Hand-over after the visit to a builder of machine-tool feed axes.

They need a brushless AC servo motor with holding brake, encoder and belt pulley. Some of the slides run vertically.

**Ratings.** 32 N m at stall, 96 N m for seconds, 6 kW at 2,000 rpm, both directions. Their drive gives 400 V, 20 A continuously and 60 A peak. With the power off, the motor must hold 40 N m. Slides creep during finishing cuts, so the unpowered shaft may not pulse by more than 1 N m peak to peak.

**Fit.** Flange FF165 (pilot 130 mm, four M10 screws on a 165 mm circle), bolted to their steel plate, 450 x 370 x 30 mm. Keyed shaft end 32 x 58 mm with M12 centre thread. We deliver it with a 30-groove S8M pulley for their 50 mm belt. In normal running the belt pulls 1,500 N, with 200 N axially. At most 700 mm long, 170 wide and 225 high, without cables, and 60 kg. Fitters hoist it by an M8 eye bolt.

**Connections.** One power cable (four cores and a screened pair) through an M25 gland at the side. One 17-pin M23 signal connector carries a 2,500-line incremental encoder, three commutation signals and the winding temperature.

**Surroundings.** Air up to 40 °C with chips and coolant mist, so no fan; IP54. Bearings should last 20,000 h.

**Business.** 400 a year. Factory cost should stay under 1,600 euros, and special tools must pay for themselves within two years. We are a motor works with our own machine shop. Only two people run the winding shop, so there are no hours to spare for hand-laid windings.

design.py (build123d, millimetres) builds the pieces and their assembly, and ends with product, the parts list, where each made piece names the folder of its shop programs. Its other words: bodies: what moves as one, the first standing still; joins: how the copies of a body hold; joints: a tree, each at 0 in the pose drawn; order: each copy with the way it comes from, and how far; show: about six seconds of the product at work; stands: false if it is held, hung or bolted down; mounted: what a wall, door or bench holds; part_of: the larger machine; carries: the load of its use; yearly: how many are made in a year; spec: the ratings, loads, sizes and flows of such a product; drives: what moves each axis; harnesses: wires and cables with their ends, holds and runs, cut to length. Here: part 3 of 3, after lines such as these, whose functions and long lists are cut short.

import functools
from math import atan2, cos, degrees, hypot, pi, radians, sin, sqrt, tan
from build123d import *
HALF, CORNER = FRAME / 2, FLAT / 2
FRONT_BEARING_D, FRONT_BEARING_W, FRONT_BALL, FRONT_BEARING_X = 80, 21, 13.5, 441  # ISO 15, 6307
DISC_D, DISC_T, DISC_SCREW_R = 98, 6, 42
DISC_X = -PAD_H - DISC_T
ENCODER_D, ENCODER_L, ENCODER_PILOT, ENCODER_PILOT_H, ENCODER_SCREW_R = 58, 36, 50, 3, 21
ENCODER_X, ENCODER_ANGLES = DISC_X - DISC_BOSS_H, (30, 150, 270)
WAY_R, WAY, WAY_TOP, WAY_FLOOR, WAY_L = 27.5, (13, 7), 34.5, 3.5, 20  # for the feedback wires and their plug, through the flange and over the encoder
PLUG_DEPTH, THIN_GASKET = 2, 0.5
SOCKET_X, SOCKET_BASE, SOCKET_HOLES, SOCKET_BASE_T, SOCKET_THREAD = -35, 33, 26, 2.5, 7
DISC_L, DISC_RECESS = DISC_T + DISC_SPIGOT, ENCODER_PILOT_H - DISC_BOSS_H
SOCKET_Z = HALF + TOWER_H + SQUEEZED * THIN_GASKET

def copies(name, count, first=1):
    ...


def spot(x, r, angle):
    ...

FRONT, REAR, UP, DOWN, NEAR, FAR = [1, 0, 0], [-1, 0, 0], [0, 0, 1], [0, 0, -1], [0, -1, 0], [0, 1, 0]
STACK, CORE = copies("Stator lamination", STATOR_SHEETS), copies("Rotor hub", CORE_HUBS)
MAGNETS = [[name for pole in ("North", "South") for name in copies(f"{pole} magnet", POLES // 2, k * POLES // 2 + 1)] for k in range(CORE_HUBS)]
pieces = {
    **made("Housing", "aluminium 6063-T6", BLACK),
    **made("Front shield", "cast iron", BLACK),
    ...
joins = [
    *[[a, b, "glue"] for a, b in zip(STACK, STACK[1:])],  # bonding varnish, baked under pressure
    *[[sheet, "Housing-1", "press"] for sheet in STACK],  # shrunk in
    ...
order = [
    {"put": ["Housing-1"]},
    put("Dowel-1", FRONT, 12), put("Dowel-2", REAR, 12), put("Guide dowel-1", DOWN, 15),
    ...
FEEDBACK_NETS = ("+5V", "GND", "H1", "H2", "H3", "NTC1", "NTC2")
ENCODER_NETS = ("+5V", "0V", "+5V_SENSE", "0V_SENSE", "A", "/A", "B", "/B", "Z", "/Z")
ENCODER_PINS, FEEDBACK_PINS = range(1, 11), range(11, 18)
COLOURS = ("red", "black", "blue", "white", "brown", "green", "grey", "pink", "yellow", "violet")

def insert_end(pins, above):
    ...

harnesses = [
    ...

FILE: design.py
    {"name": "Feedback", "after": "Feedback circlip-1",
     "ends": {"board": {"board": "Hall board-1", "ref": "J1"}, "insert": insert_end(FEEDBACK_PINS, -2.5)},
     "holds": {"encoder": {"by": "glue", "on": "Encoder-1", "at": spot(ENCODER_X - 9, ENCODER_D / 2 + 1.6, 90), "along": REAR, "after": "Flange screw-1"}},
     "runs": [["board", 45, spot(DISC_X + DISC_L, WAY_R, 90), spot(DISC_X + DISC_T, WAY_R + 0.5, 90), spot(ENCODER_X, WAY_TOP - 3, 90),
               "encoder", 75, [SOCKET_X + 6, -2, SOCKET_Z - 8], [SOCKET_X + 2, -3, SOCKET_Z + 12], "insert"]],
     "wires": [[name, f"board.{i + 1}", f"insert.{FEEDBACK_PINS[i]}", f"AWG28 PTFE {COLOURS[i]}", 0.04] for i, name in enumerate(FEEDBACK_NETS)]},
    {"name": "Encoder", "after": "Encoder cover-1",
     "ends": {"encoder": {"on": "Encoder-1", "by": "JST GH 10", "at": spot(SOCKET_X, ENCODER_D / 2 - PLUG_DEPTH, 90), "out": UP, "row": FRONT}, "insert": insert_end(ENCODER_PINS, 2.5)},
     "runs": [{"via": ["encoder", 75, [SOCKET_X - 2, 2, SOCKET_Z], [SOCKET_X - 1, 3, SOCKET_Z + 15], "insert"], "cover": "twisted"}],
     "wires": [[name, f"encoder.{i + 1}", f"insert.{ENCODER_PINS[i]}", f"AWG28 PTFE {COLOURS[i]}", 0.12] for i, name in enumerate(ENCODER_NETS)]},
]

product = {
    "name": "Brushless AC servo motor, 150 frame",
    "yearly": 400,
    "pieces": pieces,
    "bodies": {
        "frame": ["Housing-1"],
        "rotor": ["Shaft-1", *CORE, *sum(MAGNETS, []), "Bandage-1", *copies("Balance ring", 2),
                  "Front bearing inner ring-1", "Rear bearing inner ring-1", *copies("Bearing circlip", 2),
                  "Core key-1", "Core shim-1", "Core circlip-1", "Brake hub-1", "Brake key-1", "Brake circlip-1", *copies("Brake shim", 2),
                  "Pulley-1", "Pulley key-1", "End washer-1", "End screw-1",
                  "Magnet carrier-1", "Pole ring-1", "Feedback key-1", "Feedback circlip-1",
                  *copies("Coupling hub", 2), *copies("Coupling set screw", 2), "Coupling disc-1", "Encoder shaft-1"]},
    "joins": joins,
    "joints": [{"name": "shaft", "type": "hinge", "on": "frame", "moves": "rotor", "at": [FRONT_BEARING_X + FRONT_BEARING_W / 2, 0, HALF], "axis": FRONT}],
    "drives": [{"joint": "shaft", "by": ["Coil-1", "North magnet-1"], "rated": 32, "peak": 96, "speed": 12000, "brake": True}],
    "order": order,
    "harnesses": harnesses,
    "show": [{"move": {"shaft": 90}, "seconds": 0.8}, {"move": {"shaft": 270}, "seconds": 1}, {"move": {"shaft": -180}, "seconds": 1.7},
             {"move": {"shaft": 720}, "seconds": 2.5, "steady": True}],
    "carries": [{"on": ["Pulley-1"], "newtons": 1500}],
    "stands": False,
    "mounted": ["Front shield-1"],
    "part_of": "machine tool feed axis",
    "spec": {"grams": 51000,
             "size": [630, None, None], "volts": 400, "watts": 6000,
             "ip": 54,  # in service with the plug mated and the gland's cap nut on its cable
             "mates": [["Front shield-1", "PCD 165"], ["Shaft-1", "M12"], ["Lifting block-1", "M8"]],
             "loads": [{"joint": "shaft", "newton_metres": 96}]},
}
